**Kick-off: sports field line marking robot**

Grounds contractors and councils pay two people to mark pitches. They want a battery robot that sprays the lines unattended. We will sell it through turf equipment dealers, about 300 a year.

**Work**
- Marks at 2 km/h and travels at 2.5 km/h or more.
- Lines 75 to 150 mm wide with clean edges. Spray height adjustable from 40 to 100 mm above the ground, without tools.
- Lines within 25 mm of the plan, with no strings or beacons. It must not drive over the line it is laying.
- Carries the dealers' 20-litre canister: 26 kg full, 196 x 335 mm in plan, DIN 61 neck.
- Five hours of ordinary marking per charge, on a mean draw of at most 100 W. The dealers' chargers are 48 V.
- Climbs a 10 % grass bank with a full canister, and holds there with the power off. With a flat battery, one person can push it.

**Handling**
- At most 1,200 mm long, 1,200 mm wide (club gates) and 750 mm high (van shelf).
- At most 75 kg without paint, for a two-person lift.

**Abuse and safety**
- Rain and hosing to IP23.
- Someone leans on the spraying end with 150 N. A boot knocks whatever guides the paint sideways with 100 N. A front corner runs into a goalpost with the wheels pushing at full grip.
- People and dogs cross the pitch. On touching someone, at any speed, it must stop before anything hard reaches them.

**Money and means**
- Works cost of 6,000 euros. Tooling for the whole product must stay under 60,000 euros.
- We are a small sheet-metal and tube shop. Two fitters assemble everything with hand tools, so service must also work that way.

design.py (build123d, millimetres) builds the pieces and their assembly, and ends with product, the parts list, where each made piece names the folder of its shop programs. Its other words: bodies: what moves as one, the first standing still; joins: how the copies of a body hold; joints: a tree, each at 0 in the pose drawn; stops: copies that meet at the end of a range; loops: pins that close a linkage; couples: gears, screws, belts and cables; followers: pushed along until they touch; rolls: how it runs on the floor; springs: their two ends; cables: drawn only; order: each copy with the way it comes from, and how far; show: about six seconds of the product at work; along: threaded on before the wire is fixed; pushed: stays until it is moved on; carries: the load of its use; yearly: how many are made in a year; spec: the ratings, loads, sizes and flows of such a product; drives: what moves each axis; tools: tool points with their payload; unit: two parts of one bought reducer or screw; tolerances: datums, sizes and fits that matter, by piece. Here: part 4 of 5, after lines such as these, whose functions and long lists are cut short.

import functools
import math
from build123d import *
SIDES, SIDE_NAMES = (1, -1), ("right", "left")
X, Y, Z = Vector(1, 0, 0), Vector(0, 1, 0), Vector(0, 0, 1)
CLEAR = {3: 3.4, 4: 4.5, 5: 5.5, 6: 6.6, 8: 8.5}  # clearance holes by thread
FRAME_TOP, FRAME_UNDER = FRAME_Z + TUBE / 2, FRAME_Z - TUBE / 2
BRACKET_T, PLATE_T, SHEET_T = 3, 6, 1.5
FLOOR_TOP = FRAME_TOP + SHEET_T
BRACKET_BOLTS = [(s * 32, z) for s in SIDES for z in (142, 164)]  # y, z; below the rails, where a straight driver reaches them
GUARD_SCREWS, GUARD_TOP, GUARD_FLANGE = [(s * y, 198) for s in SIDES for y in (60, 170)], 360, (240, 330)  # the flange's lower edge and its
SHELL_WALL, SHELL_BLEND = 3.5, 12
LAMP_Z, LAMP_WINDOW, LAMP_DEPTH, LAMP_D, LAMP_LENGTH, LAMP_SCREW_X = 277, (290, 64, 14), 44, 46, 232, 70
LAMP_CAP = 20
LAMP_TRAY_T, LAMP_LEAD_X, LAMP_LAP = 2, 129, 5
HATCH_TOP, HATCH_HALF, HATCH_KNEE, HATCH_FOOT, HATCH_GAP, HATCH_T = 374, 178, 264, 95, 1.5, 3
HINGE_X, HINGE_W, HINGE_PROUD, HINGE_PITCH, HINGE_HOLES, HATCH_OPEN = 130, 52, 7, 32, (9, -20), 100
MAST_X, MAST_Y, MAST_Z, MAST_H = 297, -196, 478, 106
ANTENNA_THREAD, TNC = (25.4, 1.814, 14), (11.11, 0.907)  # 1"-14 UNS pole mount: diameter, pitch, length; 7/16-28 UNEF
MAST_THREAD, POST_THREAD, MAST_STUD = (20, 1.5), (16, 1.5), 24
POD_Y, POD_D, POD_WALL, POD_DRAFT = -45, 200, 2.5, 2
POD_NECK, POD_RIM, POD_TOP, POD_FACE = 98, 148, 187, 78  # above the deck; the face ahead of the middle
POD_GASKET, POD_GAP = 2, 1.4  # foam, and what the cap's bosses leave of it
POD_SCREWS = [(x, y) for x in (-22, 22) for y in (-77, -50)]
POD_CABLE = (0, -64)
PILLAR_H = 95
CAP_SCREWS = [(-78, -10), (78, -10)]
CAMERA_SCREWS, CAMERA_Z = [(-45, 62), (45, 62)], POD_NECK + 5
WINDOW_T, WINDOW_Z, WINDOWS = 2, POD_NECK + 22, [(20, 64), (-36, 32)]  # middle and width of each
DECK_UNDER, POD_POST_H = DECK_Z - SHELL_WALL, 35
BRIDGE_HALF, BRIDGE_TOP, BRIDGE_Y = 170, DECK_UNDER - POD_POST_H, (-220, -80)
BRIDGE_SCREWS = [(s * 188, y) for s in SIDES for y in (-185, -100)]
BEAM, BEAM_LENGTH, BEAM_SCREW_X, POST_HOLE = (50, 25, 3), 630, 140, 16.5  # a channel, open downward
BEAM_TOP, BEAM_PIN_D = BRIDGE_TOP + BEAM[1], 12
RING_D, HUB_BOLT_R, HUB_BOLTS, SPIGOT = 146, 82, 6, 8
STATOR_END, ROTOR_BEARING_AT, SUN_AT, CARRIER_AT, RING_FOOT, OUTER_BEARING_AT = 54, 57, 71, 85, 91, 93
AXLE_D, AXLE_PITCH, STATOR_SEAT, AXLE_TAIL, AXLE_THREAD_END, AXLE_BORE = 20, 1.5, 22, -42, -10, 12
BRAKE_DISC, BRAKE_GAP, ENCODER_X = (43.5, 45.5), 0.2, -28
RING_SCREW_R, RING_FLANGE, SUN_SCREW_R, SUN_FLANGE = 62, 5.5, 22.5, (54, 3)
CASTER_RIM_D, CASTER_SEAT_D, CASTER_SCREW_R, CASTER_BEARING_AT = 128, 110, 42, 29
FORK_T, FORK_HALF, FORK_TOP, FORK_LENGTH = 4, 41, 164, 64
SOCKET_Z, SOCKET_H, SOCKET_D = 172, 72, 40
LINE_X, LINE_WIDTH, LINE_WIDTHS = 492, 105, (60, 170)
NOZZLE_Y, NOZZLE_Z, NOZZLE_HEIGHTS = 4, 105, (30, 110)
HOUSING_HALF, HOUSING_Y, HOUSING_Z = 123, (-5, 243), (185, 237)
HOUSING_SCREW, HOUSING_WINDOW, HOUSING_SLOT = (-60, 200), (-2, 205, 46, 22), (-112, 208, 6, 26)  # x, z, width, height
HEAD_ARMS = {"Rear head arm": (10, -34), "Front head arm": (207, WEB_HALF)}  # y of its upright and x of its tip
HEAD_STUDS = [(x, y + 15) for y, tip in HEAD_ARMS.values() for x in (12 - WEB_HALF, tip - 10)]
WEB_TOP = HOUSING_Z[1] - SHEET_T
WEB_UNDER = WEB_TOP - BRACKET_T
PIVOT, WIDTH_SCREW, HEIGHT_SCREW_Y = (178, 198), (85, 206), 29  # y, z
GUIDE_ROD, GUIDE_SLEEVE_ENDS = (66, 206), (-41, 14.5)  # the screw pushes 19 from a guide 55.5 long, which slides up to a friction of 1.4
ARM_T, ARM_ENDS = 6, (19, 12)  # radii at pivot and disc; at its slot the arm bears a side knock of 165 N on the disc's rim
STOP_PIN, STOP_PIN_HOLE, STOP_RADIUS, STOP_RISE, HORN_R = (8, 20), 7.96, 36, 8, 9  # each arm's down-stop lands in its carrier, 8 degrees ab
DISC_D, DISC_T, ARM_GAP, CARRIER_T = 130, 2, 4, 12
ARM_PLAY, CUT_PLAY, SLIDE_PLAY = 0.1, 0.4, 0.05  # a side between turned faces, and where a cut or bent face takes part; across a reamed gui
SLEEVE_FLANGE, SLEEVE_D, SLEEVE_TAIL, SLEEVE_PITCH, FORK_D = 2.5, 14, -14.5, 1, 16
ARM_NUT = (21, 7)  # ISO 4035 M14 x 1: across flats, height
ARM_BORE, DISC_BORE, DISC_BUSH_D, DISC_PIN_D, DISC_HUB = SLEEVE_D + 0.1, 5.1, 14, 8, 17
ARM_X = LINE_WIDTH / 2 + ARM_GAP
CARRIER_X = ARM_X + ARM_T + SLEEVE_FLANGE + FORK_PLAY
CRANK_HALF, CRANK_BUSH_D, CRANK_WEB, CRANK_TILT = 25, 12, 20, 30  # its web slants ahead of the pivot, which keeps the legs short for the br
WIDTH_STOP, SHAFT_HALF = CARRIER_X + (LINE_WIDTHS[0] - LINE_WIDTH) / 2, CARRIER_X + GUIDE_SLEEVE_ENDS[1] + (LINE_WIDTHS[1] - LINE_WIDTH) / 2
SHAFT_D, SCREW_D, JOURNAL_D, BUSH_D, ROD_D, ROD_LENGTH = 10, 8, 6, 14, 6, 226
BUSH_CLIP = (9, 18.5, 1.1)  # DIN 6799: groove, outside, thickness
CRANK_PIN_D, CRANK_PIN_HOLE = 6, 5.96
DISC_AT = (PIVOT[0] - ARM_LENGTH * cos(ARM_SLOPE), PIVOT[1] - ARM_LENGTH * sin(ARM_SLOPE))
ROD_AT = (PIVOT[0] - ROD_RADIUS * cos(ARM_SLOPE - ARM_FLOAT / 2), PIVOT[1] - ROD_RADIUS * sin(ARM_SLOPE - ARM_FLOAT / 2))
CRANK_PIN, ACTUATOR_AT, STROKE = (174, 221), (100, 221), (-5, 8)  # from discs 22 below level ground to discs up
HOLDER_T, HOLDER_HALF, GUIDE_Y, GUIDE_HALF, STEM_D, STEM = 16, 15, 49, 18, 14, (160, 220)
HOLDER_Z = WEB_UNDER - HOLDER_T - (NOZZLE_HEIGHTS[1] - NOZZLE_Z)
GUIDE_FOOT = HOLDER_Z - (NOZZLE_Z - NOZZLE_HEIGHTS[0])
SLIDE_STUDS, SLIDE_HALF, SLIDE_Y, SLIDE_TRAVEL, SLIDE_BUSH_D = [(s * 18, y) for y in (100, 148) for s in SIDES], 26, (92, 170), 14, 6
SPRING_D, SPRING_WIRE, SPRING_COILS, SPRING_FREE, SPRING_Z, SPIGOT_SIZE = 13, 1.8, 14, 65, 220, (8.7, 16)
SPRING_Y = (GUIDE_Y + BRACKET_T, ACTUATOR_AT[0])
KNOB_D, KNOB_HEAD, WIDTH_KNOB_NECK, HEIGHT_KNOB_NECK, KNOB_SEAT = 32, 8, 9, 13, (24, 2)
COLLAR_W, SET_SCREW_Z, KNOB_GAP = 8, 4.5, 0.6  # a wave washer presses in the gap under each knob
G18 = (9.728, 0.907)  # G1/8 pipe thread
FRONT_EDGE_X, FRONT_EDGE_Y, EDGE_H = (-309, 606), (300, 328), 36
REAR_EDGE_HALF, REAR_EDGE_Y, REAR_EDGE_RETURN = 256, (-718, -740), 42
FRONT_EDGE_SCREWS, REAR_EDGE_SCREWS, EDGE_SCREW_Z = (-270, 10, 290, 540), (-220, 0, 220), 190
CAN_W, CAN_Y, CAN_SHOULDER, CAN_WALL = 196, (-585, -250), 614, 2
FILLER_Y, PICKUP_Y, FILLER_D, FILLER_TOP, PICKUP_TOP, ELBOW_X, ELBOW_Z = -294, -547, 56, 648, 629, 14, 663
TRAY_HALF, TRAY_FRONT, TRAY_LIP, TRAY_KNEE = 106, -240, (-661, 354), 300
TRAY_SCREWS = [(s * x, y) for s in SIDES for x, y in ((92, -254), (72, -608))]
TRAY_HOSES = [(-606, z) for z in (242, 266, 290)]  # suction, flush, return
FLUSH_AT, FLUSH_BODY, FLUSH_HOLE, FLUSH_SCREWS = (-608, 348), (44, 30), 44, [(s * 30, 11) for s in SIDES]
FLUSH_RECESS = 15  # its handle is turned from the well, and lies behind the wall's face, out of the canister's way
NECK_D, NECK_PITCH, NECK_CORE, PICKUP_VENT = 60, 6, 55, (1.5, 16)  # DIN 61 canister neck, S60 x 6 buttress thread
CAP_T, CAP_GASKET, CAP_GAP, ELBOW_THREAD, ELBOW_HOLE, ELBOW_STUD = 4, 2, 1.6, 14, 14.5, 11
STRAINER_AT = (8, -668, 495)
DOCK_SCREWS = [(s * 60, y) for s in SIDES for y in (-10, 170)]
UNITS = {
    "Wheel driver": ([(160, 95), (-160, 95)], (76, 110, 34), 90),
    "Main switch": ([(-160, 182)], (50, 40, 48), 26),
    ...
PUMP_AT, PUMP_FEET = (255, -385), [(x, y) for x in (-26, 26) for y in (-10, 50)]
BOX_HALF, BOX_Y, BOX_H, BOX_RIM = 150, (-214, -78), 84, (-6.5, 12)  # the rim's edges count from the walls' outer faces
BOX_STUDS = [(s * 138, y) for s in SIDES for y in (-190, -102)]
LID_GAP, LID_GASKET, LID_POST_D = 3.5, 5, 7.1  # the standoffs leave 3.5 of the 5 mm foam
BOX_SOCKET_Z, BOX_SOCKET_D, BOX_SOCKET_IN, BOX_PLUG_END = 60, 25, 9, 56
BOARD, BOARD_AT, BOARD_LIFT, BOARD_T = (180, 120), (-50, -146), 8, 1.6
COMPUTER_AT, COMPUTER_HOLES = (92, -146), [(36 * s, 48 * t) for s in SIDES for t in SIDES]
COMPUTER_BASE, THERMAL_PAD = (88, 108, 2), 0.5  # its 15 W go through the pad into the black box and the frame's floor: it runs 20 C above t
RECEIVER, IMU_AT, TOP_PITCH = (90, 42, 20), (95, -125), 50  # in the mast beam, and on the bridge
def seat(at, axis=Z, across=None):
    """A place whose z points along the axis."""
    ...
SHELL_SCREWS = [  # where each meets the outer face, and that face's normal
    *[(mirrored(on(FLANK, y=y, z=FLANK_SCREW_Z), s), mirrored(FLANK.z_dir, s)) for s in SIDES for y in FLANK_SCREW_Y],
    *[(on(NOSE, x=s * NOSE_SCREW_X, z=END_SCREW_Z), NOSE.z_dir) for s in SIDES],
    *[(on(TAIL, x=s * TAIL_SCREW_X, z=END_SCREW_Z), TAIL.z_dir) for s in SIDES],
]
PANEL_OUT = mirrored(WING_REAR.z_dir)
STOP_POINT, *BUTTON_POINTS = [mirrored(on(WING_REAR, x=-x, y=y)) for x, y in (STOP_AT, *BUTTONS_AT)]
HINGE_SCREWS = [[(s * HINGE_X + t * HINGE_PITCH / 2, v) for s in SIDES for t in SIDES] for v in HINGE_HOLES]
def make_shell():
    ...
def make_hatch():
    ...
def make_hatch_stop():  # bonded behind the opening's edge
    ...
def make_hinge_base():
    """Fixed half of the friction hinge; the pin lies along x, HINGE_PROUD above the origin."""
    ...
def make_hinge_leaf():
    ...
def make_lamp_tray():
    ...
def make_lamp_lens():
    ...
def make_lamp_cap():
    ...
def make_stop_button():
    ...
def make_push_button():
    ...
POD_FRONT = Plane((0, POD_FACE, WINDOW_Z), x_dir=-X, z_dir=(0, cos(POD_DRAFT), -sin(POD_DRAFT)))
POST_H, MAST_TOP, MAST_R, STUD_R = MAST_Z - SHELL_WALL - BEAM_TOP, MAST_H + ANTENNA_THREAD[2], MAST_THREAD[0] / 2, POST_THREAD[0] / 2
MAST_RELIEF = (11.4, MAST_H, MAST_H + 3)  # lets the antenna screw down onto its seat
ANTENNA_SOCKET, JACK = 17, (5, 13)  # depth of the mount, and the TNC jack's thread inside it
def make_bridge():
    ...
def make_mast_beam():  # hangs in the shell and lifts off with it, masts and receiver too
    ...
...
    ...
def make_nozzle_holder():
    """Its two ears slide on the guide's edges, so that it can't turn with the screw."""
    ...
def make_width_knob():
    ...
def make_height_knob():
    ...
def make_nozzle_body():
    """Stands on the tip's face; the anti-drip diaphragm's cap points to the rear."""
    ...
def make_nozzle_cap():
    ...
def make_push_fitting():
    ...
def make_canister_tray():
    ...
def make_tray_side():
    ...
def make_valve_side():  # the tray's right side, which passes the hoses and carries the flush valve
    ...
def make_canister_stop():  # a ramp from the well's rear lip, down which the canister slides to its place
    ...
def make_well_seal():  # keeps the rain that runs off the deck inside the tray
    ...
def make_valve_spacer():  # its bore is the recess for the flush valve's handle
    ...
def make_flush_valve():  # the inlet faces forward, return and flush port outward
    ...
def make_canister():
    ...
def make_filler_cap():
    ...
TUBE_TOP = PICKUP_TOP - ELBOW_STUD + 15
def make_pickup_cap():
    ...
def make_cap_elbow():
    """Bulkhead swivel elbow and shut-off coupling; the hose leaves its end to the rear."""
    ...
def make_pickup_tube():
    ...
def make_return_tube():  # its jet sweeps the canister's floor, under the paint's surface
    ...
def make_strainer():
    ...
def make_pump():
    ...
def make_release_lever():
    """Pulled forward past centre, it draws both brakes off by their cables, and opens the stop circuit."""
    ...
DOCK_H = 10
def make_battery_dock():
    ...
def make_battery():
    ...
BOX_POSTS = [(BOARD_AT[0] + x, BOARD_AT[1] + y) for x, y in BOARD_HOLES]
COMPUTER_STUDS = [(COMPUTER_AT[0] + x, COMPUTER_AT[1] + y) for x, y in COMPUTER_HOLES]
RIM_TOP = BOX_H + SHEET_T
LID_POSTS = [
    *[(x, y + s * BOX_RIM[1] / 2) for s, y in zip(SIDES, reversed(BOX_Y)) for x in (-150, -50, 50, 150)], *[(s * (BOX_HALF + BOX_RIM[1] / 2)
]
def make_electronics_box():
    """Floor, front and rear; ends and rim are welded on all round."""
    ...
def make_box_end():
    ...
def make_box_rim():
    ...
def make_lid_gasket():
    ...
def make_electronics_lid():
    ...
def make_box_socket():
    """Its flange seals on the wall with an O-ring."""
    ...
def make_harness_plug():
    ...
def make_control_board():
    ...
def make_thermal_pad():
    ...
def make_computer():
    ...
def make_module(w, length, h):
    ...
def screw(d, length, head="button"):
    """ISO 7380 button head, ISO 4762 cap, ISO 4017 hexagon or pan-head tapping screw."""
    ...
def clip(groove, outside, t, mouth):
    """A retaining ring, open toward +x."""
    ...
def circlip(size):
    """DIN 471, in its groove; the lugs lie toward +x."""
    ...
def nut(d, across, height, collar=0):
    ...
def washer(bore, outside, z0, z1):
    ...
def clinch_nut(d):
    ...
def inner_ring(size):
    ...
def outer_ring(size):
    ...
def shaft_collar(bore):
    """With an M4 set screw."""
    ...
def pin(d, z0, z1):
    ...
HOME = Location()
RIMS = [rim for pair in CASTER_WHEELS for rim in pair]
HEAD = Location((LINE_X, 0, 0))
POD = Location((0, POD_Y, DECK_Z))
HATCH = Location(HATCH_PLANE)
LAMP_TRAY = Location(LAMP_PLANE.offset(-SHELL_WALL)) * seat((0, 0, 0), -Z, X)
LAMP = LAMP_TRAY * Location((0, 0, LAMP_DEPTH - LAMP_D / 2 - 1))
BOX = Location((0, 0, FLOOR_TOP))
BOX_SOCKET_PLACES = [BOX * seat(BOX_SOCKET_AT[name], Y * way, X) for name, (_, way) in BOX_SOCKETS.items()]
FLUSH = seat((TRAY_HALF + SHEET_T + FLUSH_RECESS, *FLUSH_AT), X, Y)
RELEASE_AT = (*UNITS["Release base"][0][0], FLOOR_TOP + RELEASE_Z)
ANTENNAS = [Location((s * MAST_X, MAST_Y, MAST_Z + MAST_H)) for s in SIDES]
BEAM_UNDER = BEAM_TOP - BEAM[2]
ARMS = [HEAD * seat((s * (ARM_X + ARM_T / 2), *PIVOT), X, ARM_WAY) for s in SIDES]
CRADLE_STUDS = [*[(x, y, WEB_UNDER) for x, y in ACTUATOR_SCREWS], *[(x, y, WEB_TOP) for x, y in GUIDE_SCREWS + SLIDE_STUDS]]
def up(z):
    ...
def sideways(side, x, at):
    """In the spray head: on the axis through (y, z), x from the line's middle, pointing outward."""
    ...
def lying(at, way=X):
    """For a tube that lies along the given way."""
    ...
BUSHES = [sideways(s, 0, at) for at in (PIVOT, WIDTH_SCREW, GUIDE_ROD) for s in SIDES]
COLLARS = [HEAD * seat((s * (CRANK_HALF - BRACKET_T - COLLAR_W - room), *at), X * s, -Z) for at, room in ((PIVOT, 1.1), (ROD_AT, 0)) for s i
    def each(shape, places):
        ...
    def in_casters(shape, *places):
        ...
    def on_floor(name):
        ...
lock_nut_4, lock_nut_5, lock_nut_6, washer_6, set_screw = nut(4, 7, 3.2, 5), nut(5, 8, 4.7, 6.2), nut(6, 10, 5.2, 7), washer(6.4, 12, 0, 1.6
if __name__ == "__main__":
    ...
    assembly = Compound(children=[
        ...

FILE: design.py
        *in_casters(make_caster_fork()),  # Caster fork
        *in_casters(make_caster_stem()),  # Caster stem
        *in_casters(inner_ring("6002"), up(SOCKET_Z), up(SOCKET_Z + SOCKET_H - SWIVEL_W)),  # Swivel bearing inner
        *in_casters(outer_ring("6002"), up(SOCKET_Z), up(SOCKET_Z + SOCKET_H - SWIVEL_W)),  # Swivel bearing outer
        *in_casters(make_spacer("Stem spacer"), up(SOCKET_Z + SWIVEL_W)),  # Stem spacer
        *in_casters(make_spacer("Stem collar"), up(SOCKET_Z + SOCKET_H)),  # Stem collar
        *in_casters(nut(12, 18, 10.8, 14.4), up(SOCKET_Z + SOCKET_H + SPACERS["Stem collar"][2])),  # Stem nut
        *each(make_caster_rim(), RIMS),  # Caster rim
        *each(make_caster_tyre(), RIMS[::2]),  # Caster tyre
        *each(screw(4.2, 16, "pan"), [rim * Location((x, y, 4)) for rim in RIMS for x, y in CASTER_SCREWS]),  # Rim screw
        *each(inner_ring("608"), [rim * up(CASTER_BEARING_AT) for rim in RIMS]),  # Caster bearing inner
        *each(outer_ring("608"), [rim * up(CASTER_BEARING_AT) for rim in RIMS]),  # Caster bearing outer
        *each(make_spacer("Wheel spacer"), [rim * up(-CASTER_BEARING_AT) for rim in RIMS[::2]]),  # Wheel spacer
        *each(make_spacer("Fork spacer"), [rim * up(CASTER_BEARING_AT + 7) for rim in RIMS]),  # Fork spacer
        *each(screw(8, 100, "hex"), [rim * up(FORK_HALF + FORK_T) for rim in (RIMS[0], RIMS[3])]),  # Caster bolt
        *each(nut(8, 13, 6.8, 9.2), [rim * up(FORK_HALF + FORK_T) for rim in (RIMS[1], RIMS[2])]),  # Caster nut

        HEAD * make_head_cradle(),  # Head cradle-1
        HEAD * make_spray_housing(),  # Spray housing-1
        HEAD * seat((HOUSING_SCREW[0], HOUSING_Y[1] - SHEET_T - BRACKET_T, HOUSING_SCREW[1]), -Y) * clinch_nut(5),  # Housing nut-1
        HEAD * seat((HOUSING_SCREW[0], HOUSING_Y[1], HOUSING_SCREW[1]), Y) * screw(5, 10, "cap"),  # Housing screw-1
        HEAD * seat((HOUSING_WINDOW[0], HOUSING_Y[1], HOUSING_WINDOW[1]), Y, X) * make_housing_latch(),  # Housing latch-1
        *each(make_shaft_bush(), BUSHES),  # Shaft bush
        *each(clip(*BUSH_CLIP, 7.6), [bush * seat((0, 0, BUSH_GROOVE[2] - BUSH_CLIP[2]), Z, Y * SIDES[k % 2]) for k, bush in enumerate(BUSHES)]),  # Bush clip
        *each(make_pivot_shaft(), [sideways(1, 0, at) for at in (PIVOT, GUIDE_ROD)]),  # Pivot shaft
        sideways(1, 0, WIDTH_SCREW) * make_width_screw(),  # Width screw-1
        sideways(1, KNOB_X, WIDTH_SCREW) * make_width_knob(),  # Width knob-1
        *each(washer(6.4, 12, 0, KNOB_GAP + 0.2), [sideways(1, HOUSING_HALF, WIDTH_SCREW), HEAD * Location((0, HEIGHT_SCREW_Y, KNOB_Z - KNOB_GAP))]),  # Knob washer
        HEAD * Location((0, HEIGHT_SCREW_Y, HOUSING_Z[1])) * washer(CLEAR[6], KNOB_SEAT[0], 0, KNOB_SEAT[1]),  # Knob seat-1
        HEAD * seat((CARRIER_X + CARRIER_T / 2, 0, 0), X, Y) * make_arm_carrier(),  # Outer carrier-1
        HEAD * seat((-CARRIER_X - CARRIER_T / 2, 0, 0), X, Y) * make_arm_carrier(),  # Inner carrier-1
        *each(make_guide_sleeve(), [sideways(s, CARRIER_X, GUIDE_ROD) for s in SIDES]),  # Guide sleeve
        *each(make_arm_sleeve(), [sideways(s, ARM_X + ARM_T, PIVOT) for s in SIDES]),  # Arm sleeve
        *each(nut(SLEEVE_D, *ARM_NUT), [sideways(s, ARM_X - ARM_NUT[1], PIVOT) for s in SIDES]),  # Arm nut
        *each(make_disc_arm(), ARMS),  # Disc arm
        *each(pin(STOP_PIN[0], 0, STOP_PIN[1]), [arm * seat((*HORN_AT, -s * ARM_T / 2), Z * s) for s, arm in zip(SIDES, ARMS)]),  # Stop pin
        *each(make_disc(), [sideways(s, LINE_WIDTH / 2, DISC_AT) for s in SIDES]),  # Disc
        *each(make_disc_bush(), [sideways(s, LINE_WIDTH / 2, DISC_AT) for s in SIDES]),  # Disc bush
        *each(circlip(DISC_BUSH_D), [sideways(s, LINE_WIDTH / 2 + DISC_GROOVE[1], DISC_AT) for s in SIDES]),  # Disc circlip
        *each(make_disc_pin(), [sideways(s, LINE_WIDTH / 2 + DISC_T, DISC_AT) for s in SIDES]),  # Disc pin
        *each(washer(5.3, 15, 0, 1.2), [sideways(s, LINE_WIDTH / 2 + DISC_HUB + ARM_PLAY, DISC_AT) for s in SIDES]),  # Disc washer
        *each(screw(5, 8), [sideways(s, LINE_WIDTH / 2, DISC_AT) * end for s in SIDES for end in (seat((0, 0, 0), -Z), up(DISC_HUB + ARM_PLAY + 1.2))]),  # Disc screw
        HEAD * make_lift_crank(),  # Lift crank-1
        *each(make_crank_bush(), [sideways(s, CRANK_HALF - BRACKET_T, PIVOT) for s in SIDES]),  # Crank bush
        HEAD * Location((0, *ROD_AT)) * make_lift_rod(),  # Lift rod-1
        *each(shaft_collar(SHAFT_D), COLLARS[:2]),  # Shaft collar
        *each(shaft_collar(ROD_D), COLLARS[2:]),  # Rod collar
        *each(set_screw, [collar * seat((d / 2 + 5, 0, COLLAR_W / 2), X) for collar, d in zip(COLLARS, (SHAFT_D, SHAFT_D, ROD_D, ROD_D))]),  # Collar screw
        sideways(1, -CRANK_HALF, CRANK_PIN) * pin(CRANK_PIN_D, 0, 2 * CRANK_HALF),  # Crank pin-1
        HEAD * Location((0, *ACTUATOR_AT)) * make_actuator_case(),  # Actuator case-1
        HEAD * Location((0, *CRANK_PIN)) * make_actuator_rod(),  # Actuator rod-1
        HEAD * make_nozzle_guide(),  # Nozzle guide-1
        HEAD * up(WEB_UNDER) * make_actuator_slide(),  # Actuator slide-1
        *each(make_slide_bush(), [HEAD * seat((x, y, WEB_UNDER), -Z) for x, y in SLIDE_STUDS]),  # Slide bush
        HEAD * seat((0, GUIDE_Y, SPRING_Z), Y) * washer(6, SPIGOT_SIZE[0], 0, SPIGOT_SIZE[1]),  # Spring post-1
        HEAD * seat((0, SPRING_Y[0], SPRING_Z), Y) * make_overload_spring(),  # Overload spring-1
        *each(pin(4, 0, 15), [HEAD * seat(at, -Z) for at in CRADLE_STUDS]),  # Cradle stud
        *each(lock_nut_4, [HEAD * seat((x, y, z - BRACKET_T - (SLIDE_BUSH[-1][1] if (x, y) in SLIDE_STUDS else BRACKET_T)), -Z) for x, y, z in CRADLE_STUDS]),  # Cradle nut
        *each(pin(5, 0, 15), [HEAD * seat((x, y, WEB_TOP), -Z) for x, y in HEAD_STUDS]),  # Head stud
        *each(lock_nut_5, [HEAD * seat((x, y, WEB_UNDER - BRACKET_T), -Z) for x, y in HEAD_STUDS]),  # Head nut
        HEAD * Location((0, HEIGHT_SCREW_Y, 0)) * make_height_screw(),  # Height screw-1
        HEAD * Location((0, HEIGHT_SCREW_Y, KNOB_Z)) * make_height_knob(),  # Height knob-1
        HEAD * up(HOLDER_Z) * make_nozzle_holder(),  # Nozzle holder-1
        *each(set_screw, [sideways(1, KNOB_X + SET_SCREW_Z, WIDTH_SCREW) * seat((JOURNAL_D / 2 + 5, 0, 0), X), HEAD * seat((JOURNAL_D / 2 + 5, HEIGHT_SCREW_Y, KNOB_Z + SET_SCREW_Z), X)]),  # Knob screw
        HEAD * seat((STEM_D / 2 - 0.05 + 8, NOZZLE_Y, HOLDER_Z + SET_SCREW_Z), X) * pin(4, -8, 0),  # Stem screw-1
        HEAD * Location((0, NOZZLE_Y, 0)) * make_nozzle_stem(),  # Nozzle stem-1
        HEAD * Location((0, NOZZLE_Y, STEM[1])) * make_push_fitting(),  # Push fitting-1
        HEAD * Location((0, NOZZLE_Y, NOZZLE_Z)) * make_nozzle_body(),  # Nozzle body-1
        HEAD * Location((0, NOZZLE_Y, NOZZLE_Z)) * make_nozzle_cap(),  # Nozzle cap-1

        HOME * make_canister_tray(),  # Canister tray-1
        seat((-TRAY_HALF - SHEET_T, 0, 0), X, Y) * make_tray_side(),  # Tray side-1
        seat((TRAY_HALF, 0, 0), X, Y) * make_valve_side(),  # Valve side-1
        HOME * make_canister_stop(),  # Canister stop-1
        HOME * make_well_seal(),  # Well seal-1
        *each(make_grommet(10, 14), [seat((TRAY_HALF, y, z), X) for y, z in TRAY_HOSES]),  # Tray grommet
        HOME * make_canister(),  # Canister-1
        Location((0, FILLER_Y, FILLER_TOP)) * make_filler_cap(),  # Filler cap-1
        Location((0, PICKUP_Y, PICKUP_TOP)) * make_pickup_cap(),  # Pickup cap-1
        *each(make_cap_elbow(), [Location((s * ELBOW_X, PICKUP_Y, PICKUP_TOP)) for s in SIDES]),  # Cap elbow
        *each(nut(ELBOW_THREAD, 17, 5), [seat((s * ELBOW_X, PICKUP_Y, PICKUP_TOP - CAP_T), -Z, Y) for s in SIDES]),  # Elbow nut
        Location((0, PICKUP_Y, PICKUP_TOP - CAP_T - CAP_GAP / 2)) * washer(NECK_CORE - 1 - 3 * CAN_WALL, NECK_D - 0.2, -CAP_GASKET / 2, CAP_GASKET / 2),  # Cap gasket-1
        Location((-ELBOW_X, PICKUP_Y, TUBE_TOP)) * make_pickup_tube(),  # Pickup tube-1
        Location((ELBOW_X, PICKUP_Y, TUBE_TOP)) * make_return_tube(),  # Return tube-1
        Location(STRAINER_AT) * make_strainer(),  # Strainer-1
        Location((*PUMP_AT, FLOOR_TOP)) * make_pump(),  # Pump-1
        *on_floor("Diverter valve"),  # Diverter valve
        FLUSH * make_flush_valve(),  # Flush valve-1
        FLUSH * up(-FLUSH_RECESS) * make_valve_spacer(),  # Valve spacer-1
        *each(pin(5, 0, 30), [FLUSH * Location((u, v, -FLUSH_RECESS - SHEET_T)) for u, v in FLUSH_SCREWS]),  # Valve stud

        *each(lock_nut_5, [FLUSH * Location((u, v, 4)) for u, v in FLUSH_SCREWS]),  # Valve nut
        *on_floor("Shut-off valve"),  # Shut-off valve

        *on_floor("Wheel driver"),  # Wheel driver
        *on_floor("Main switch"),  # Main switch
        *on_floor("Release base"),  # Release base
        Location(RELEASE_AT) * make_release_lever(),  # Release lever-1
        *on_floor("Fuse holder"),  # Fuse holder
        *on_floor("Contactor"),  # Contactor
        *on_floor("Pre-charge relay"),  # Pre-charge relay
        *on_floor("Converter"),  # Converter
        BOX * make_battery_dock(),  # Battery dock-1
        BOX * make_battery(),  # Battery-1
        *each(screw(5, 10), [seat((x, y, FRAME_TOP), -Z) for x, y in UNIT_SCREWS]),  # Unit screw
        *each(screw(5, 8), [Location((x, y, FLOOR_TOP + t)) for t, row in ((SHEET_T, TRAY_SCREWS), (BRACKET_T, BRIDGE_SCREWS)) for x, y in row]),  # Floor screw
        BOX * make_electronics_box(),  # Electronics box-1
        *each(make_box_end(), [BOX * seat((x, 0, 0), X, Y) for x in (BOX_HALF - SHEET_T, -BOX_HALF)]),  # Box end
        BOX * up(BOX_H) * make_box_rim(),  # Box rim-1
        *each(pin(5, 0, 12), [BOX * seat((x, y, SHEET_T), -Z) for x, y in BOX_STUDS]),  # Box stud
        *each(lock_nut_5, [seat((x, y, FRAME_TOP), -Z) for x, y in BOX_STUDS]),  # Box nut
        *each(washer(4, LID_POST_D, 0, SHEET_T + LID_GAP), [BOX * Location((x, y, BOX_H)) for x, y in LID_POSTS]),  # Lid standoff
        BOX * up(RIM_TOP) * make_lid_gasket(),  # Lid gasket-1
        BOX * up(RIM_TOP + LID_GAP) * make_electronics_lid(),  # Electronics lid-1
        *each(screw(4, 6), [BOX * Location((x, y, RIM_TOP + LID_GAP + SHEET_T)) for x, y in LID_POSTS]),  # Lid screw
        *each(make_box_socket(), BOX_SOCKET_PLACES),  # Box socket
        *each(nut(BOX_SOCKET_D, 30, 4), [place * seat((0, 0, -SHEET_T), -Z, X) for place in BOX_SOCKET_PLACES]),  # Socket nut
        *each(make_harness_plug(), BOX_SOCKET_PLACES),  # Harness plug
        *each(washer(3, 4.2, 0, BOARD_LIFT), [BOX * Location((x, y, 0)) for x, y in BOX_POSTS]),  # Standoff
        BOX * Location((*BOARD_AT, BOARD_LIFT)) * make_control_board(),  # Control board-1
        *each(screw(3, 8), [BOX * Location((x, y, BOARD_LIFT + BOARD_T)) for x, y in BOX_POSTS]),  # Board screw
        BOX * Location((*COMPUTER_AT, SHEET_T)) * make_thermal_pad(),  # Thermal pad-1
        BOX * Location((*COMPUTER_AT, SHEET_T + THERMAL_PAD)) * make_computer(),  # Computer-1
        *each(pin(3, 0, 10), [BOX * Location((x, y, 0)) for x, y in COMPUTER_STUDS]),  # Computer stud
        *each(nut(3, 5.5, 2.4, 4), [BOX * Location((x, y, SHEET_T + THERMAL_PAD + COMPUTER_BASE[2])) for x, y in COMPUTER_STUDS]),  # Computer nut
        HOME * make_bridge(),  # Bridge-1
        Location((*IMU_AT, BRIDGE_TOP)) * make_module(62, 40, 18),  # IMU-1
        seat((0, MAST_Y, BEAM_UNDER), -Z, X) * make_module(*RECEIVER),  # RTK receiver-1
        *each(screw(4, 10), [*[seat((IMU_AT[0] + s * TOP_PITCH / 2, IMU_AT[1], BRIDGE_TOP - BRACKET_T), -Z) for s in SIDES], *[Location((s * TOP_PITCH / 2, MAST_Y, BEAM_TOP)) for s in SIDES]]),  # Module screw
        seat((0, MAST_Y, BEAM_TOP), -Z, X) * make_mast_beam(),  # Mast beam-1
        *each(make_beam_pin(), [Location((s * BEAM_SCREW_X, MAST_Y, BEAM_UNDER)) for s in SIDES]),  # Beam pin
        *each(screw(6, 16), [Location((s * BEAM_SCREW_X, MAST_Y, BEAM_TOP)) for s in SIDES]),  # Beam bolt
        *each(make_mast_post(), [Location((s * MAST_X, MAST_Y, BEAM_TOP)) for s in SIDES]),  # Mast post
        *each(nut(POST_THREAD[0], 24, 8), [seat((s * MAST_X, MAST_Y, BEAM_UNDER), -Z) for s in SIDES]),  # Post nut
        *each(make_pod_post(), [Location((x, POD_Y + y, BRIDGE_TOP)) for x, y in POD_SCREWS]),  # Pod post

        HOME * make_shell(),  # Shell-1
        *each(washer_6, [seat(at, out) for at, out in SHELL_SCREWS]),  # Shell washer
        *each(screw(6, 12, "cap"), [seat(at + out * 1.6, out) for at, out in SHELL_SCREWS]),  # Shell screw
        HATCH * make_hatch(),  # Hatch-1
        *each(make_hatch_stop(), [HATCH * Location((s * (HATCH_HALF - 1), -66, -SHELL_WALL)) for s in SIDES]),  # Hatch stop
        *each(make_hinge_base(), [HATCH * Location((s * HINGE_X, 0, 0)) for s in SIDES]),  # Hinge base
        *each(make_hinge_leaf(), [HATCH * Location((s * HINGE_X, 0, 0)) for s in SIDES]),  # Hinge leaf
        *each(screw(4, 10), [HATCH * seat((u, v, -SHELL_WALL), -Z) for row in HINGE_SCREWS for u, v in row]),  # Hinge screw
        LAMP_TRAY * make_lamp_tray(),  # Lamp tray-1
        LAMP * make_lamp_lens(),  # Lamp lens-1
        *each(make_lamp_cap(), [LAMP * lying((s * (LAMP_LENGTH / 2 - LAMP_CAP), 0, 0), X * s) for s in SIDES]),  # Lamp cap
        *each(lock_nut_4, [LAMP_TRAY * Location((s * LAMP_SCREW_X, 0, LAMP_DEPTH + LAMP_TRAY_T + SHEET_T)) for s in SIDES]),  # Lamp nut
        seat(STOP_POINT, PANEL_OUT) * make_stop_button(),  # Stop button-1
        seat(STOP_POINT - PANEL_OUT * SHELL_WALL, -PANEL_OUT) * washer(22, 30, 0, 6),  # Stop button nut-1
        *each(make_push_button(), [seat(at, PANEL_OUT) for at in BUTTON_POINTS]),  # Push button
        *each(nut(16, 19, 3), [seat(at - PANEL_OUT * SHELL_WALL, -PANEL_OUT) for at in BUTTON_POINTS]),  # Button nut
        *each(make_mast(), [Location((s * MAST_X, MAST_Y, MAST_Z)) for s in SIDES]),  # Mast
        *each(make_mast_rib(), [Location((s * MAST_X, MAST_Y, MAST_Z)) for s in SIDES]),  # Mast rib
        *each(make_antenna(), ANTENNAS),  # Antenna
        *each(make_antenna_plug(), ANTENNAS),  # Antenna plug
        POD * Location((*POD_CABLE, -SHELL_WALL)) * make_deck_grommet(),  # Deck grommet-1
        POD * make_pod_pedestal(),  # Pod pedestal-1
        *each(make_pod_pillar(), [POD * Location((x, y, 0)) for x, y in POD_SCREWS]),  # Pod pillar
        POD * make_pod_bowl(),  # Pod bowl-1
        POD * up(POD_RIM) * washer(POD_D - 2 * POD_WALL, POD_D, 0, POD_GASKET),  # Pod gasket-1
        POD * up(POD_GAP) * make_pod_cap(),  # Pod cap-1
        POD * Location(POD_FRONT.offset(-POD_WALL - WINDOW_T)) * make_pod_window(),  # Pod window-1
        POD * up(CAMERA_Z + POD_WALL) * make_stereo_camera(),  # Stereo camera-1
        POD * up(POD_NECK + POD_WALL) * make_radio_antenna(),  # Radio antenna-1
        *each(screw(3, 8), [POD * seat((x, y, CAMERA_Z), -Z) for x, y in CAMERA_SCREWS]),  # Camera screw
        *each(washer(4, 5, -6, 0), [POD * seat((x, y, POD_RIM), -Z) for x, y in CAP_SCREWS]),  # Pod insert
        *each(screw(5, 12), [POD * Location((x, y, POD_NECK + POD_WALL)) for x, y in POD_SCREWS]),  # Bowl screw
        *each(screw(4, 10), [POD * seat((x, y, POD_RIM - 3), -Z) for x, y in CAP_SCREWS]),  # Cap screw
    ])


# ---------------------------------------------------------------- product

DARK, WHITE, STEEL = "#45484c paint", "#f2f2f0 plastic", "stainless steel"
S235, S355, SHEET_ALU, BAR_ALU, ACETAL = "mild steel S235", "structural steel S355", "aluminium 5052-H32", "aluminium 6061-T6", "acetal (POM)"


def made(material, finish, *names, **more):
    return {name: {"folder": name.lower().replace(" ", "_"), "material": material, "finish": finish, **more} for name in names}


def standard(what, *names, finish=STEEL):
    return {name: {"bought": what, "finish": finish} for name in names}


def unit(what, finish, material, grams, threads=()):
    return {"bought": what, "finish": finish, "material": material, "grams": grams, **({"threads": list(threads)} if threads else {})}


def thread(d, start, end, male=False, pitch=None):
    return {"male": male, "d": d, "pitch": pitch or {3: 0.5, 4: 0.7, 5: 0.8, 6: 1, 8: 1.25}[d], "from": list(start), "to": list(end)}


def tapped(d, places, depth, z=0):
    return [thread(d, (x, y, z), (x, y, z + depth)) for x, y in places]


def floor_unit(name, what, finish, material, grams):
    x0, y0 = UNITS[name][0][0]
    return {name: unit(what, finish, material, grams, tapped(5, [(x - x0, y - y0) for x, y in unit_screws(name)[:2]], 10))}


def n(name, *numbers):
    return [f"{name}-{k}" for k in numbers]


def span(name, first, last):
    return n(name, *range(first, last + 1))


def share(k, count, *names):
    """The copies that belong to the k-th of several like groups."""
    return [copy for name in names for copy in span(name, k * count + 1, (k + 1) * count)]


def put(copies, way=None, travel=60, **more):
    return {"put": [copies] if isinstance(copies, str) else copies, **({"from": list(way), "travel": travel} if way is not None else {}), **more}


def group(name, steps, way=None, travel=60, **more):
    return [{"group": name, "steps": steps}, put("@" + name, way, travel, **more)]


def hinge(name, on, moves, at, axis, **more):
    return {"name": name, "type": "hinge", "on": on, "moves": moves, "at": list(at), "axis": list(axis), **more}


def slide(name, on, moves, at, axis, ends, **more):
    return {"name": name, "type": "slide", "on": on, "moves": moves, "at": list(at), "axis": list(axis), "range": list(ends), **more}


def lead(d, finish, *points):
    """A cable or hose through points (x, y, z), or (x, y, z, body), or (x, y, z, way)."""
    spots = [Vector(p[:3]) for p in points]
    ways = [(spots[min(k + 1, len(spots) - 1)] - spot).normalized() if k == 0 else (spot - spots[k - 1]).normalized() + ((spots[k + 1] - spot).normalized() if k + 1 < len(spots) else Vector()) for k, spot in enumerate(spots)]
    extra = lambda p, kind, usual: next((e for e in p[3:] if isinstance(e, kind)), usual)
    return {"d": d, "finish": finish, "through": [[extra(p, str, "frame"), list(spot), list(extra(p, Vector, way).normalized())] for p, spot, way in zip(points, spots, ways)]}


MOTOR = "frameless outer-rotor brushless motor 48 V 250 W, 4.3 N m rated and 8.6 N m peak, with Hall sensors"
REDUCER = "planetary reducer 5:1, module 1, fixed carrier, with grease shield and NBR lip seal"
BRAKE = "spring-applied brake 24 V 8 W, 10 N m, with floating disc and cable hand release"
RELEASE = "over-centre hand release lever for two Bowden cables, with interlock switch 24 V"
ENCODER = "magnetic ring encoder 5 V, 4096 counts"
ACTUATOR = "self-locking lead-screw linear actuator 24 V 12 W, 150 N, 13 mm stroke, push-only, with end switches"
HINGE = "torque hinge 52 mm, 0.8 N m"
LAMP_UNIT = "LED warning lamp 24 V 3 W, IP67"
PACK = "slide-in lithium-ion battery 48 V 12 Ah with BMS protection and thermistor, and its latching dock"
NOZZLE = "anti-drip nozzle body G1/8 with sealing ring, bayonet cap and flat fan tip"
CAN = "paint canister 20 L with DIN 61 neck and filling cap"

# Every screw and nut that has no nylon ring is set with medium thread locker; in ASA and acrylic, with a pre-coated patch.
pieces = {
    **made(S235, DARK, "Cross member", "Front member", "Rear member", "Rail", "Rear rail", "Outrigger", "Side rail", "Caster plate", "Caster socket", "Floor", "Side tab", "End tab"),
    **made(S235, DARK, "Axle plate", threads=[*tapped(6, BRACKET_BOLTS, PLATE_T), *tapped(5, GUARD_SCREWS, PLATE_T)]),
    **made(S235, DARK, *HEAD_ARMS, "Crush sleeve", "Spray housing"),
    **made(S355, DARK, "Front carrier", "Rear carrier", "Caster fork"),
    **made(S355, "zinc steel", "Axle bracket"),
    **made(S355, DARK, "Caster stem", threads=[thread(12, (0, 0, STEM_THREAD), (0, 0, STEM_TOP), True, 1.75)]),
    **made("alloy steel 42CrMo4", "zinc steel", "Axle", threads=[thread(AXLE_D, (0, 0, AXLE_TAIL), (0, 0, AXLE_THREAD_END), True, AXLE_PITCH)]),
    **made("aluminium A356", "#26282b paint", "Inner hub"),
    **made("aluminium A356", "aluminium", "Outer hub"),
    **made(SHEET_ALU, "#26282b paint", "Tyre ring", "Right guard", "Left guard"),
    **made("ASA", "#d4d4d2 plastic", "Wheel cover"),
    **made("PP-GF30", "#dcdcda plastic", "Caster rim"),  # UV-stabilised; it doesn't swell on wet turf, so it keeps its grip on the bearing
    **made(BAR_ALU, "aluminium", *SPACERS, "Mast beam", "Beam pin"),
    **made(SHEET_ALU, DARK, "Head cradle", "Nozzle guide"),
    **made(SHEET_ALU, "aluminium", "Bridge"),
    **made(SHEET_ALU, "#26282b paint", "Electronics box", "Box end", "Box rim", "Electronics lid"),
    **made(SHEET_ALU, "#d8d8d6 paint", "Canister tray", "Tray side", "Valve side", "Canister stop"),
    **made("stainless steel 304", "#5c5e62 paint", "Disc"),
    **made(BAR_ALU, "black anodised aluminium", "Disc arm"),
    **made("stainless steel 303", STEEL, "Axle sleeve", "Disc pin", "Nozzle stem"),
    **made("stainless steel 17-4PH H1025", STEEL, "Pivot shaft"),  # a boot against a disc puts 240 MPa in it
    **made("stainless steel 304", STEEL, "Lift rod", "Lift crank"),
    **made("stainless steel 303", STEEL, "Height screw", threads=[thread(8, (0, 0, GUIDE_FOOT + CUT_PLAY), (0, 0, WEB_UNDER - 0.1), True)]),
    **made("stainless steel 303", STEEL, "Width screw", threads=[thread(8, (0, 0, s * (WIDTH_STOP + RELIEF[1])), (0, 0, s * SHOULDER_AT), True) for s in SIDES]),
    **made("brass C360", "brass", "Arm sleeve", threads=[thread(SLEEVE_D, (0, 0, SLEEVE_TAIL), (0, 0, -1.5 * SLEEVE_PITCH), True, SLEEVE_PITCH)]),
    **made("brass C360", "brass", "Guide sleeve"),
    **made(BAR_ALU, "aluminium", "Width knob", "Height knob"),
    **made(ACETAL, "black plastic", "Shaft bush", "Disc bush"),
    **made(ACETAL, "black plastic", "Outer carrier", "Inner carrier", threads=[thread(8, (*WIDTH_SCREW, -CARRIER_T / 2), (*WIDTH_SCREW, CARRIER_T / 2))]),
    **made(ACETAL, "black plastic", "Nozzle holder", threads=[thread(8, (0, HEIGHT_SCREW_Y, 0), (0, HEIGHT_SCREW_Y, HOLDER_T))]),
    **made(ACETAL, WHITE, "Pickup cap"),
    **made("ASA", WHITE, "Mast", threads=[thread(MAST_THREAD[0], (0, 0, -MAST_STUD), (0, 0, -3), True, MAST_THREAD[1]), thread(ANTENNA_THREAD[0], (0, 0, MAST_RELIEF[2]), (0, 0, MAST_TOP), True, ANTENNA_THREAD[1])]),
    **made("PA12", WHITE, "Mast rib"),
    **made(BAR_ALU, "aluminium", "Mast post", threads=[thread(MAST_THREAD[0], (0, 0, POST_H - MAST_STUD), (0, 0, POST_H), False, MAST_THREAD[1])]),
    **made("ASA", WHITE, "Shell", "Hatch", "Hatch stop", "Pod cap"),
    **made("ASA", "black plastic", "Lamp tray"),
    **made("ASA", "#45484c plastic", "Pod pedestal", "Pod bowl"),
    **made("acrylic", "#15171a plastic", "Pod window"),
    **made("FR4", "green plastic", "Control board"),
    **made(SHEET_ALU, "aluminium", "Actuator slide"),
    **made("stainless steel 303", STEEL, "Slide bush"),
    **made("stainless steel 304", STEEL, "Overload spring"),
    **made(ACETAL, "black plastic", "Valve spacer"),
    **standard("CLINCH M6", "Tab nut"),
    **standard("CLINCH M5", "Floor nut", "Housing nut"),
    **standard("STANDOFF M3x8", "Standoff"),
    **standard("STANDOFF M4x5", "Lid standoff"),
    **standard("STANDOFF M6x16", "Spring post"),
    **standard("INSERT M4x6", "Pod insert", finish="brass"),
    **standard("ISO7380 M3x6", "Encoder screw"),
    **standard("ISO7380 M3x8", "Board screw", "Camera screw"),
    **standard("ISO10642 M3x6", "Sun screw"),
    **standard("ISO10642 M4x16", "Ring screw"),
    **standard("ISO10642 M5x16", "Tyre ring screw"),
    **standard("STUD M3x10", "Computer stud"),
    **standard("STUD M4x15", "Cradle stud"),
    **standard("STUD M5x12", "Box stud"),
    **standard("STUD M5x15", "Head stud"),
    **standard("STUD M5x30", "Valve stud"),
    **standard("ISO7380 M4x6", "Lid screw"),
    **standard("ISO7380 M4x10", "Module screw", "Hinge screw", "Cap screw"),
    **standard("ISO7380 M5x8", "Floor screw", "Guard screw", "Disc screw"),
    **standard("ISO7380 M5x10", "Edge screw", "Unit screw"),
    **standard("ISO7380 M5x12", "Bowl screw"),
    **standard("ISO7380 M6x16", "Beam bolt"),
    **standard("ISO4762 M5x10", "Housing screw"),
    **standard("ISO4762 M5x50", "Hub screw"),
    **standard("ISO4762 M6x12", "Shell screw", "Bracket bolt"),
    **standard("ISO4762 M6x45", "Frame bolt"),
    **standard("ISO4017 M8x100", "Caster bolt"),
    **standard("ISO4026 M4x5", "Knob screw", "Collar screw"),
    **standard("ISO4026 M4x8", "Stem screw"),
    **standard("TAPPING 4.2x16", "Rim screw"),
    **standard("ISO10511 M3", "Computer nut"),
    **standard("ISO10511 M4", "Cradle nut", "Lamp nut"),
    **standard("ISO7040 M5", "Head nut", "Box nut", "Valve nut"),
    **standard("ISO7040 M6", "Frame nut"),
    **standard("ISO7040 M8", "Caster nut"),
    **standard("ISO7040 M12", "Stem nut"),
    **standard("ISO10511 M20x1.5", "Axle nut"),
    **standard("ISO4035 M14x1", "Arm nut"),
    **standard("ISO4035 M16x1.5", "Post nut"),
    **standard("ISO7089 M6", "Shell washer", "Frame washer"),
    **standard("ISO7089 M20", "Axle washer"),
    **standard("DIN6799 9", "Bush clip"),
    **standard("ISO2338 5x16", "Hub dowel"),
    **standard("ISO2338 6x50", "Crank pin"),
    **standard("ISO2338 8x20", "Stop pin"),
    **standard("BEARING 6004", "Hub bearing inner", "Hub bearing outer"),
    **standard("BEARING 6804", "Rotor bearing inner", "Rotor bearing outer"),
    **standard("BEARING 6002", "End bearing inner", "End bearing outer", "Swivel bearing inner", "Swivel bearing outer"),
    **standard("BEARING 608", "Caster bearing inner", "Caster bearing outer"),
    **standard("ORING 142x2", "Hub O-ring", finish="black rubber"),
    "Tray grommet": unit("cable grommet 10 x 14 x 1.5", "black rubber", "rubber EPDM", 1),
    "Floor grommet": unit("split cable grommet 14 x 25 x 1.5", "black rubber", "rubber EPDM", 2),
    "Deck grommet": unit("split membrane grommet for a 16 mm hole, pierced for two leads", "black rubber", "rubber EPDM", 2),
    "Axle gland": unit("rubber cable seal 13, for leads of 6.5 and 4", "black rubber", "rubber NBR", 1),
    "Cap gasket": unit("flat gasket 48 x 60 x 2", "black rubber", "rubber EPDM", 1),
    "Well seal": unit("self-adhesive closed-cell EPDM foam edge seal, 1.1 m", "black rubber", "foam", 8),
    "Lid gasket": unit("self-adhesive closed-cell EPDM foam strip 7.5 x 5", "black rubber", "foam", 5),
    "Box socket": unit("keyed panel socket M23, IP67, 19 poles 8 A", "chrome", "zinc", 35, [thread(BOX_SOCKET_D, (0, 0, 0), (0, 0, -BOX_SOCKET_IN), True, 1.5), thread(23, (0, 0, 7), (0, 0, 18), True, 1)]),
    "Socket nut": unit("panel nut M25 x 1.5", "chrome", "brass CW617N", 9, [thread(BOX_SOCKET_D, (0, 0, 0), (0, 0, 4), False, 1.5)]),
    "Harness plug": unit("keyed cable plug M23, IP67, 19 poles 8 A, with cord grip", "black plastic", "PA6-GF30", 40, [thread(23, (0, 0, 7), (0, 0, 18), False, 1)]),
    "Pod gasket": unit("self-adhesive closed-cell EPDM foam strip 2.5 x 2", "black rubber", "foam", 1),
    "Cable holder": unit("screw-on cable holder M5 with its tie", "black plastic", "PA6", 4, tapped(5, [(0, 0)], 10)),
    "Cable tie": {**unit("cable tie 4.8 x 200", "black plastic", "PA6", 1), "flexible": True},
    "Tube plug": unit("ribbed tube plug 30 x 30", "black plastic", "LDPE", 4),
    "Front safety edge": unit("pressure-sensitive safety edge with 8.2 k end resistor, 915 mm, on its rail", "#5a5d61 rubber", "rubber EPDM", 720, [thread(5, (x, FRONT_EDGE_Y[0], EDGE_SCREW_Z), (x, FRONT_EDGE_Y[0] + 10, EDGE_SCREW_Z)) for x in FRONT_EDGE_SCREWS]),
    "Rear safety edge": unit("pressure-sensitive safety edge with 8.2 k end resistor, 640 mm, on its rail", "#44474b rubber", "rubber EPDM", 420, [thread(5, (x, REAR_EDGE_Y[0], EDGE_SCREW_Z), (x, REAR_EDGE_Y[0] - 10, EDGE_SCREW_Z)) for x in REAR_EDGE_SCREWS]),
    "Stator key": unit("parallel key DIN 6885 A 6 x 6 x 16", "steel", "steel C45", 4),
    "Stator circlip": {**unit("circlip DIN 471 22 x 1.2", "blackened steel", "spring steel", 1.5), "flexible": True},
    "Rotor circlip": {**unit("circlip DIN 471 20 x 1.2", "blackened steel", "spring steel", 1.3), "flexible": True},
    "Disc circlip": {**unit("circlip DIN 471 14 x 1", STEEL, "stainless spring steel 301", 0.6), "flexible": True},
    "Disc washer": unit("washer ISO 7093 5.3 x 15 x 1.2", STEEL, "stainless steel 304", 1.5),
    "Knob seat": unit("thrust washer 6.6 x 24 x 2", "#45484c plastic", "PA6", 1),
    "Crank bush": unit("flanged polymer plain bearing 10 x 12 x 4", "black plastic", ACETAL, 0.4),
    "Housing latch": unit("snap-in flush slide latch for a 46 x 22 cut-out", "black plastic", "PA6", 8),
    "Knob washer": {**unit("wave spring washer 6.4 x 12 x 0.2, 2 free, 20 N at 0.6", STEEL, "stainless spring steel 301", 0.2), "flexible": True},
    "Stator": unit(MOTOR, "copper", "electrical steel M400-50A", 820, tapped(3, [(ENCODER_X, s * 8) for s in SIDES], -5, STATOR_END)),
    "Rotor": unit(MOTOR, "blackened steel", S235, 640, tapped(3, SUN_SCREWS, -3, SUN_AT)),
    "Brake": unit(BRAKE, "zinc steel", S235, 560),
    "Brake disc": unit(BRAKE, "blackened steel", S235, 110),
    "Encoder head": unit(ENCODER, "green plastic", "FR4", 3),
    "Encoder ring": unit(ENCODER, "black plastic", "PA6", 7),
    "Sun gear": unit(REDUCER, "steel", "case-hardening steel 16MnCr5", 60),
    "Planet carrier": unit(REDUCER, "steel", "case-hardening steel 16MnCr5", 400),
    "Ring gear": unit(REDUCER, "steel", "case-hardening steel 16MnCr5", 490, tapped(4, RING_SCREWS, -RING_FLANGE, RING_FOOT)),
    "Sun seal": unit(REDUCER, "black rubber", "rubber NBR", 1),
    "Shaft seal": unit("radial shaft seal 25 x 35 x 7 NBR", "black rubber", "rubber NBR", 5),
    "Tyre": unit("airless turf tyre 370 x 90", "black rubber", "rubber NR", 1900),
    "Caster tyre": unit("solid tyre 150 x 78", "black rubber", "rubber NR", 540),
    "Shaft collar": unit("set collar 10 x 20 x 8, M4", STEEL, "stainless steel 304", 14, [thread(4, (SHAFT_D / 2, 0, COLLAR_W / 2), (SHAFT_D, 0, COLLAR_W / 2))]),
    "Rod collar": unit("shaft collar DIN 705 A 6", STEEL, "stainless steel 304", 5, [thread(4, (ROD_D / 2, 0, COLLAR_W / 2), (ROD_D, 0, COLLAR_W / 2))]),
    "Actuator case": unit(ACTUATOR, "black plastic", "PA6-GF30", 45),
    "Actuator rod": unit(ACTUATOR, "aluminium", BAR_ALU, 8),
    "Push fitting": unit("push-in fitting G1/8 with sealing ring, for 8 mm tube", "chrome", "brass CW617N", 10, [thread(G18[0], (0, 0, 0), (0, 0, -7), True, G18[1])]),
    "Nozzle body": unit(NOZZLE, "#b8babd plastic", "PP", 24, [thread(G18[0], (0, 0, STEM[0] - NOZZLE_Z), (0, 0, STEM[0] - NOZZLE_Z + 7), True, G18[1])]),
    "Nozzle cap": unit(NOZZLE, "black plastic", "PP", 8),
    "Canister": unit(CAN, "#d6d6d4 plastic", "HDPE", 1050),
    "Filler cap": unit(CAN, WHITE, "PP", 28),
    "Cap elbow": unit("push-in bulkhead elbow M14 x 1 with quick coupling for 8 mm tube", WHITE, ACETAL, 25, [thread(ELBOW_THREAD, (0, 0, 0), (0, 0, -ELBOW_STUD), True, 1)]),
    "Elbow nut": unit("bulkhead nut M14 x 1", STEEL, "stainless steel 304", 4, [thread(ELBOW_THREAD, (0, 0, 0), (0, 0, 5), False, 1)]),
    "Pickup tube": unit("PE tube 8 x 5 with foot mesh", "clear", "HDPE", 13),
    "Return tube": unit("PE tube 8 x 5 with 3 mm mixing jet", "clear", "HDPE", 15),
    "Strainer": unit("in-line strainer, 50 mesh, with push-in elbows", WHITE, "PP", 60),
    "Pump": unit("diaphragm pump 24 V 20 W, 1.5 L/min, bypass adjustable from 2 to 4 bar, on rubber feet", "black plastic", "PA6-GF30", 650, tapped(5, PUMP_FEET, 10)),
    **floor_unit("Diverter valve", "3/2-way solenoid valve 24 V 6 W", "black plastic", "PP", 170),
    "Flush valve": unit("3-way panel ball valve for 8 mm tube", WHITE, "PP", 80),
    **floor_unit("Shut-off valve", "2/2-way solenoid valve 24 V 6 W, normally closed", "black plastic", "PP", 160),
    **floor_unit("Wheel driver", "brushless servo driver 48 V, 15 A, 30 A peak, IP65, with CAN, a speed limit each way, and forward and reverse inhibit inputs", "#20242a paint", BAR_ALU, 300),
    **floor_unit("Main switch", "battery isolator switch 60 V 50 A", "#b01c1c plastic", "PA6-GF30", 90),
    **floor_unit("Release base", RELEASE, "black plastic", "PA6-GF30", 90),
    "Release lever": unit(RELEASE, "#b01c1c plastic", "PA6-GF30", 20),
    **floor_unit("Fuse holder", "fuse holder with 58 V 30 A fuse", "black plastic", "PA6-GF30", 40),
    **floor_unit("Contactor", "DC contactor 60 V 50 A, coil 24 V 3 W, with mirror contact", "black plastic", "PA6-GF30", 190),
    **floor_unit("Pre-charge relay", "pre-charge relay 60 V 5 A with 33 ohm resistor, coil 24 V 0.5 W", "black plastic", "PA6-GF30", 60),
    **floor_unit("Converter", "DC-DC converter 48 V to 24 V 240 W, IP67, with input fuse", "aluminium", BAR_ALU, 360),
    "Battery dock": unit(PACK, "black plastic", "PA6-GF30", 420, tapped(5, DOCK_SCREWS, DOCK_H - 0.5)),
    "Battery": unit(PACK, "#2b2e33 plastic", "ABS V0", 4000),
    "Computer": unit("navigation and vision computer 24 V 15 W, with CAN, cooled through its base plate", "#20242a paint", BAR_ALU, 380),
    "Thermal pad": unit("thermal pad 88 x 108 x 0.5, 3 W/mK", "#8a8f96 rubber", "silicone", 12),
    "RTK receiver": unit("dual-antenna RTK GNSS receiver 24 V 3 W, IP67, with UHF radio and 4G modem", "#20242a paint", BAR_ALU, 150, tapped(4, [(s * TOP_PITCH / 2, 0) for s in SIDES], 8)),
    "IMU": unit("inertial measurement unit 24 V 0.5 W", "#c05a18 paint", BAR_ALU, 60, tapped(4, [(s * TOP_PITCH / 2, 0) for s in SIDES], 8)),
    "Pod post": unit("hexagon spacer M5 x 35", "aluminium", BAR_ALU, 6, tapped(5, [(0, 0)], POD_POST_H)),
    "Pod pillar": unit("hexagon spacer M5 x 95 with stud", "aluminium", BAR_ALU, 13, [thread(5, (0, 0, 0), (0, 0, -10), True), *tapped(5, [(0, 0)], -10, PILLAR_H)]),
    "Hinge base": unit(HINGE, "chrome", "zinc", 28, tapped(4, [(s * HINGE_PITCH / 2, HINGE_HOLES[0]) for s in SIDES], 7)),
    "Hinge leaf": unit(HINGE, "chrome", "zinc", 45, tapped(4, [(s * HINGE_PITCH / 2, HINGE_HOLES[1]) for s in SIDES], 8, HATCH_T - SHELL_WALL)),
    "Lamp lens": unit(LAMP_UNIT, "#4a1016 plastic", "PC", 110, [thread(4, (s * LAMP_SCREW_X, 0, LAMP_D / 2 + 1), (s * LAMP_SCREW_X, 0, LAMP_D / 2 + 11), True) for s in SIDES]),
    "Lamp cap": unit(LAMP_UNIT, WHITE, "PC", 20),
    "Stop button": unit("emergency stop button 22 mm, two normally closed contacts, 24 V 3 A", "#c0182a plastic", "PA6", 40, [thread(22, (0, 0, 0), (0, 0, -44), True, 1)]),
    "Stop button nut": unit("panel nut M22 x 1", "black plastic", "PA6", 3, [thread(22, (0, 0, 0), (0, 0, 6), False, 1)]),
    "Push button": unit("push button 16 mm, 24 V 1 A, IP67", STEEL, "stainless steel 304", 14, [thread(16, (0, 0, 0), (0, 0, -30), True, 1)]),
    "Button nut": unit("panel nut M16 x 1", STEEL, "stainless steel 304", 3, [thread(16, (0, 0, 0), (0, 0, 3), False, 1)]),
    "Antenna": unit("multi-band GNSS antenna 5 V, hollow 1-14 UNS pole mount with TNC jack", WHITE, "ASA", 320, [
        thread(ANTENNA_THREAD[0], (0, 0, 0), (0, 0, ANTENNA_SOCKET), False, ANTENNA_THREAD[1]), thread(TNC[0], (0, 0, JACK[0]), (0, 0, JACK[1]), True, TNC[1]),
    ]),
    "Antenna plug": unit("TNC plug, on a coaxial lead that ends in an SMA plug", "chrome", "brass CW617N", 15, [thread(TNC[0], (0, 0, JACK[0]), (0, 0, JACK[1]), False, TNC[1])]),
    "Stereo camera": unit("stereo camera 5 V 2.5 W, with infrared light", "black plastic", BAR_ALU, 90, tapped(3, CAMERA_SCREWS, 8)),

    "Radio antenna": unit("self-adhesive UHF and 4G antenna", "black plastic", "ABS", 35),
}

bodies = {
    "frame": ["Cross member-1"],
    **{f"{side} wheel": [*share(k, 1, "Inner hub", "Outer hub", "Tyre", "Wheel cover", "Ring gear", "Sun seal", "Shaft seal", "Hub O-ring", "Hub dowel", "Tyre ring", "Hub bearing outer", "End bearing outer"), *share(k, HUB_BOLTS, "Hub screw", "Ring screw", "Tyre ring screw")] for k, side in enumerate(SIDE_NAMES)},
    **{f"{side} rotor": [*share(k, 1, "Rotor", "Brake disc", "Encoder ring", "Sun gear"), *share(k, 2, "Rotor bearing outer"), *share(k, 3, "Sun screw")] for k, side in enumerate(SIDE_NAMES)},
    **{f"{side} fork": [*share(k, 1, "Caster fork", "Caster stem", "Stem spacer", "Stem collar", "Stem nut", "Wheel spacer", "Caster bolt", "Caster nut"), *share(k, 2, "Swivel bearing inner", "Caster bearing inner", "Fork spacer")] for k, side in enumerate(SIDE_NAMES)},
    **{f"{side} caster": [*share(k, 1, "Caster tyre"), *share(k, 2, "Caster rim", "Caster bearing outer"), *share(k, 4, "Rim screw")] for k, side in enumerate(SIDE_NAMES)},
    "width screw": ["Width screw-1", "Width knob-1", "Knob screw-1"],
    "outer carrier": ["Outer carrier-1", "Guide sleeve-1"],
    "inner carrier": ["Inner carrier-1", "Guide sleeve-2"],
    **{f"{side} arm": share(k, 1, "Disc arm", "Arm sleeve", "Arm nut", "Stop pin", "Disc bush", "Disc circlip") for k, side in enumerate(("outer", "inner"))},
    **{f"{side} disc": [*share(k, 1, "Disc", "Disc pin", "Disc washer"), *share(k, 2, "Disc screw")] for k, side in enumerate(("outer", "inner"))},
    "crank": ["Lift crank-1", "Lift rod-1", "Crank pin-1", *n("Crank bush", 1, 2), *n("Rod collar", 1, 2), *n("Collar screw", 3, 4)],
    "actuator": ["Actuator slide-1", "Actuator case-1", *n("Cradle stud", 1, 2), *n("Cradle nut", 1, 2)],
    "actuator rod": ["Actuator rod-1"],
    "height screw": ["Height screw-1", "Height knob-1", "Knob screw-2"],
    "nozzle": ["Nozzle holder-1", "Nozzle stem-1", "Push fitting-1", "Nozzle body-1", "Nozzle cap-1", "Stem screw-1"],
    "hatch": ["Hatch-1", *n("Hinge leaf", 1, 2), *span("Hinge screw", 5, 8)],
    "battery": ["Battery-1"],
    "release lever": ["Release lever-1"],
    "strainer": ["Strainer-1"],
}


def joined(how, *pairs):
    """Each pair is (one copy or several, the copy that they are joined to)."""
    return [[copy, other, how] for copies, other in pairs for copy in ([copies] if isinstance(copies, str) else copies)]


def paired(how, count, *pairs):
    """The same joins in each of several like groups: (name, copies a group, name of the other)."""
    return [[copy, f"{other}-{k + 1}", how] for k in range(count) for name, each, other in pairs for copy in share(k, each, name)]


RAILS, TAB_COPIES = n("Rail", 1, 2) + n("Rear rail", 1, 2), span("Side tab", 1, 4) + span("End tab", 1, 4)
joins = [
    *joined(  # MAG fillet welds in a jig, the crush sleeves' ground flush; tray and box are TIG welded
        "weld", ([*RAILS, "Outrigger-1", *n("Side rail", 1, 2), *n("Axle plate", 1, 2)], "Cross member-1"),
        ([*n("Rail", 1, 2), "Outrigger-1", *n("Axle plate", 1, 2), *n("End tab", 1, 2), *span("Crush sleeve", 1, 3)], "Front member-1"),
        ([*n("Rear rail", 1, 2), *n("End tab", 3, 4), *n("Crush sleeve", 4, 5)], "Rear member-1"), ([f"{name}-1" for name in HEAD_ARMS], "Outrigger-1"),
        ([*RAILS, "Cross member-1", *n("Axle plate", 1, 2)], "Floor-1"),
        (["Tray side-1", "Valve side-1", "Canister stop-1"], "Canister tray-1"), ([*n("Box end", 1, 2), "Box rim-1"], "Electronics box-1"), (n("Box end", 1, 2), "Box rim-1"),
    ),
    *paired("weld", 2, ("Caster plate", 1, "Rear rail"), ("Caster plate", 1, "Side rail"), ("Caster socket", 1, "Caster plate"), ("Side tab", 2, "Side rail"), ("Caster stem", 1, "Caster fork")),
    *joined(
        "press", (span("Floor nut", 1, len(FLOOR_NUTS)), "Floor-1"), *zip(span("Tab nut", 1, 8), TAB_COPIES),
        *zip(span("Tube plug", 1, 8), ["Front member-1", "Outrigger-1", *["Cross member-1"] * 2, *["Rear member-1"] * 2, *n("Side rail", 1, 2)]),
        ([*span("Standoff", 1, len(BOX_POSTS)), *span("Box stud", 1, 4), *span("Computer stud", 1, 4)], "Electronics box-1"), (span("Lid standoff", 1, len(LID_POSTS)), "Box rim-1"), (n("Valve stud", 1, 2), "Valve side-1"),
        (["Housing nut-1", *span("Shaft bush", 1, 6), *span("Cradle stud", 3, 8), *span("Head stud", 1, 4)], "Head cradle-1"), (n("Cradle stud", 1, 2), "Actuator slide-1"), ("Spring post-1", "Nozzle guide-1"),
        ("Guide sleeve-1", "Outer carrier-1"), ("Guide sleeve-2", "Inner carrier-1"), (["Crank pin-1", *n("Crank bush", 1, 2)], "Lift crank-1"), *zip(span("Caster bearing outer", 1, 4), span("Caster rim", 1, 4)),
        ("Deck grommet-1", "Shell-1"), (n("Pod insert", 1, 2), "Pod cap-1"),  # the inserts are melted in
        ("Return tube-1", "Cap elbow-1"), ("Pickup tube-1", "Cap elbow-2"),  # the elbows' collets grip
    ),
    *paired(
        "press", 2, ("Hub bearing outer", 1, "Inner hub"), ("End bearing outer", 1, "Outer hub"), ("Hub dowel", 1, "Outer hub"), ("Rotor bearing outer", 2, "Rotor"),
        ("Shaft seal", 1, "Inner hub"), ("Axle gland", 1, "Axle"), ("Swivel bearing outer", 2, "Caster socket"), ("Disc bush", 1, "Disc arm"), ("Stop pin", 1, "Disc arm"),
    ),
    *paired("glue", 2, ("Wheel cover", 1, "Outer hub"), ("Encoder ring", 1, "Rotor"), ("Mast rib", 1, "Mast"), ("Sun seal", 1, "Ring gear")),  # the cover with an elastic adhesive, which takes up its expansion
    *joined(
        "glue", (n("Hatch stop", 1, 2), "Shell-1"), (["Lamp tray-1", "Well seal-1"], "Canister tray-1"), ("Lid gasket-1", "Box rim-1"), (["Pod window-1", "Pod gasket-1", "Radio antenna-1"], "Pod bowl-1"),
    ),
    *joined("glue", (n("Lamp cap", 1, 2), "Lamp lens-1")),  # by the lamp's maker
    *joined("snap", ("Housing latch-1", "Spray housing-1")),
    *joined("tie", ("Cable tie-1", "Outrigger-1")),
    *joined("rests", ("Canister-1", "Canister tray-1")),
]
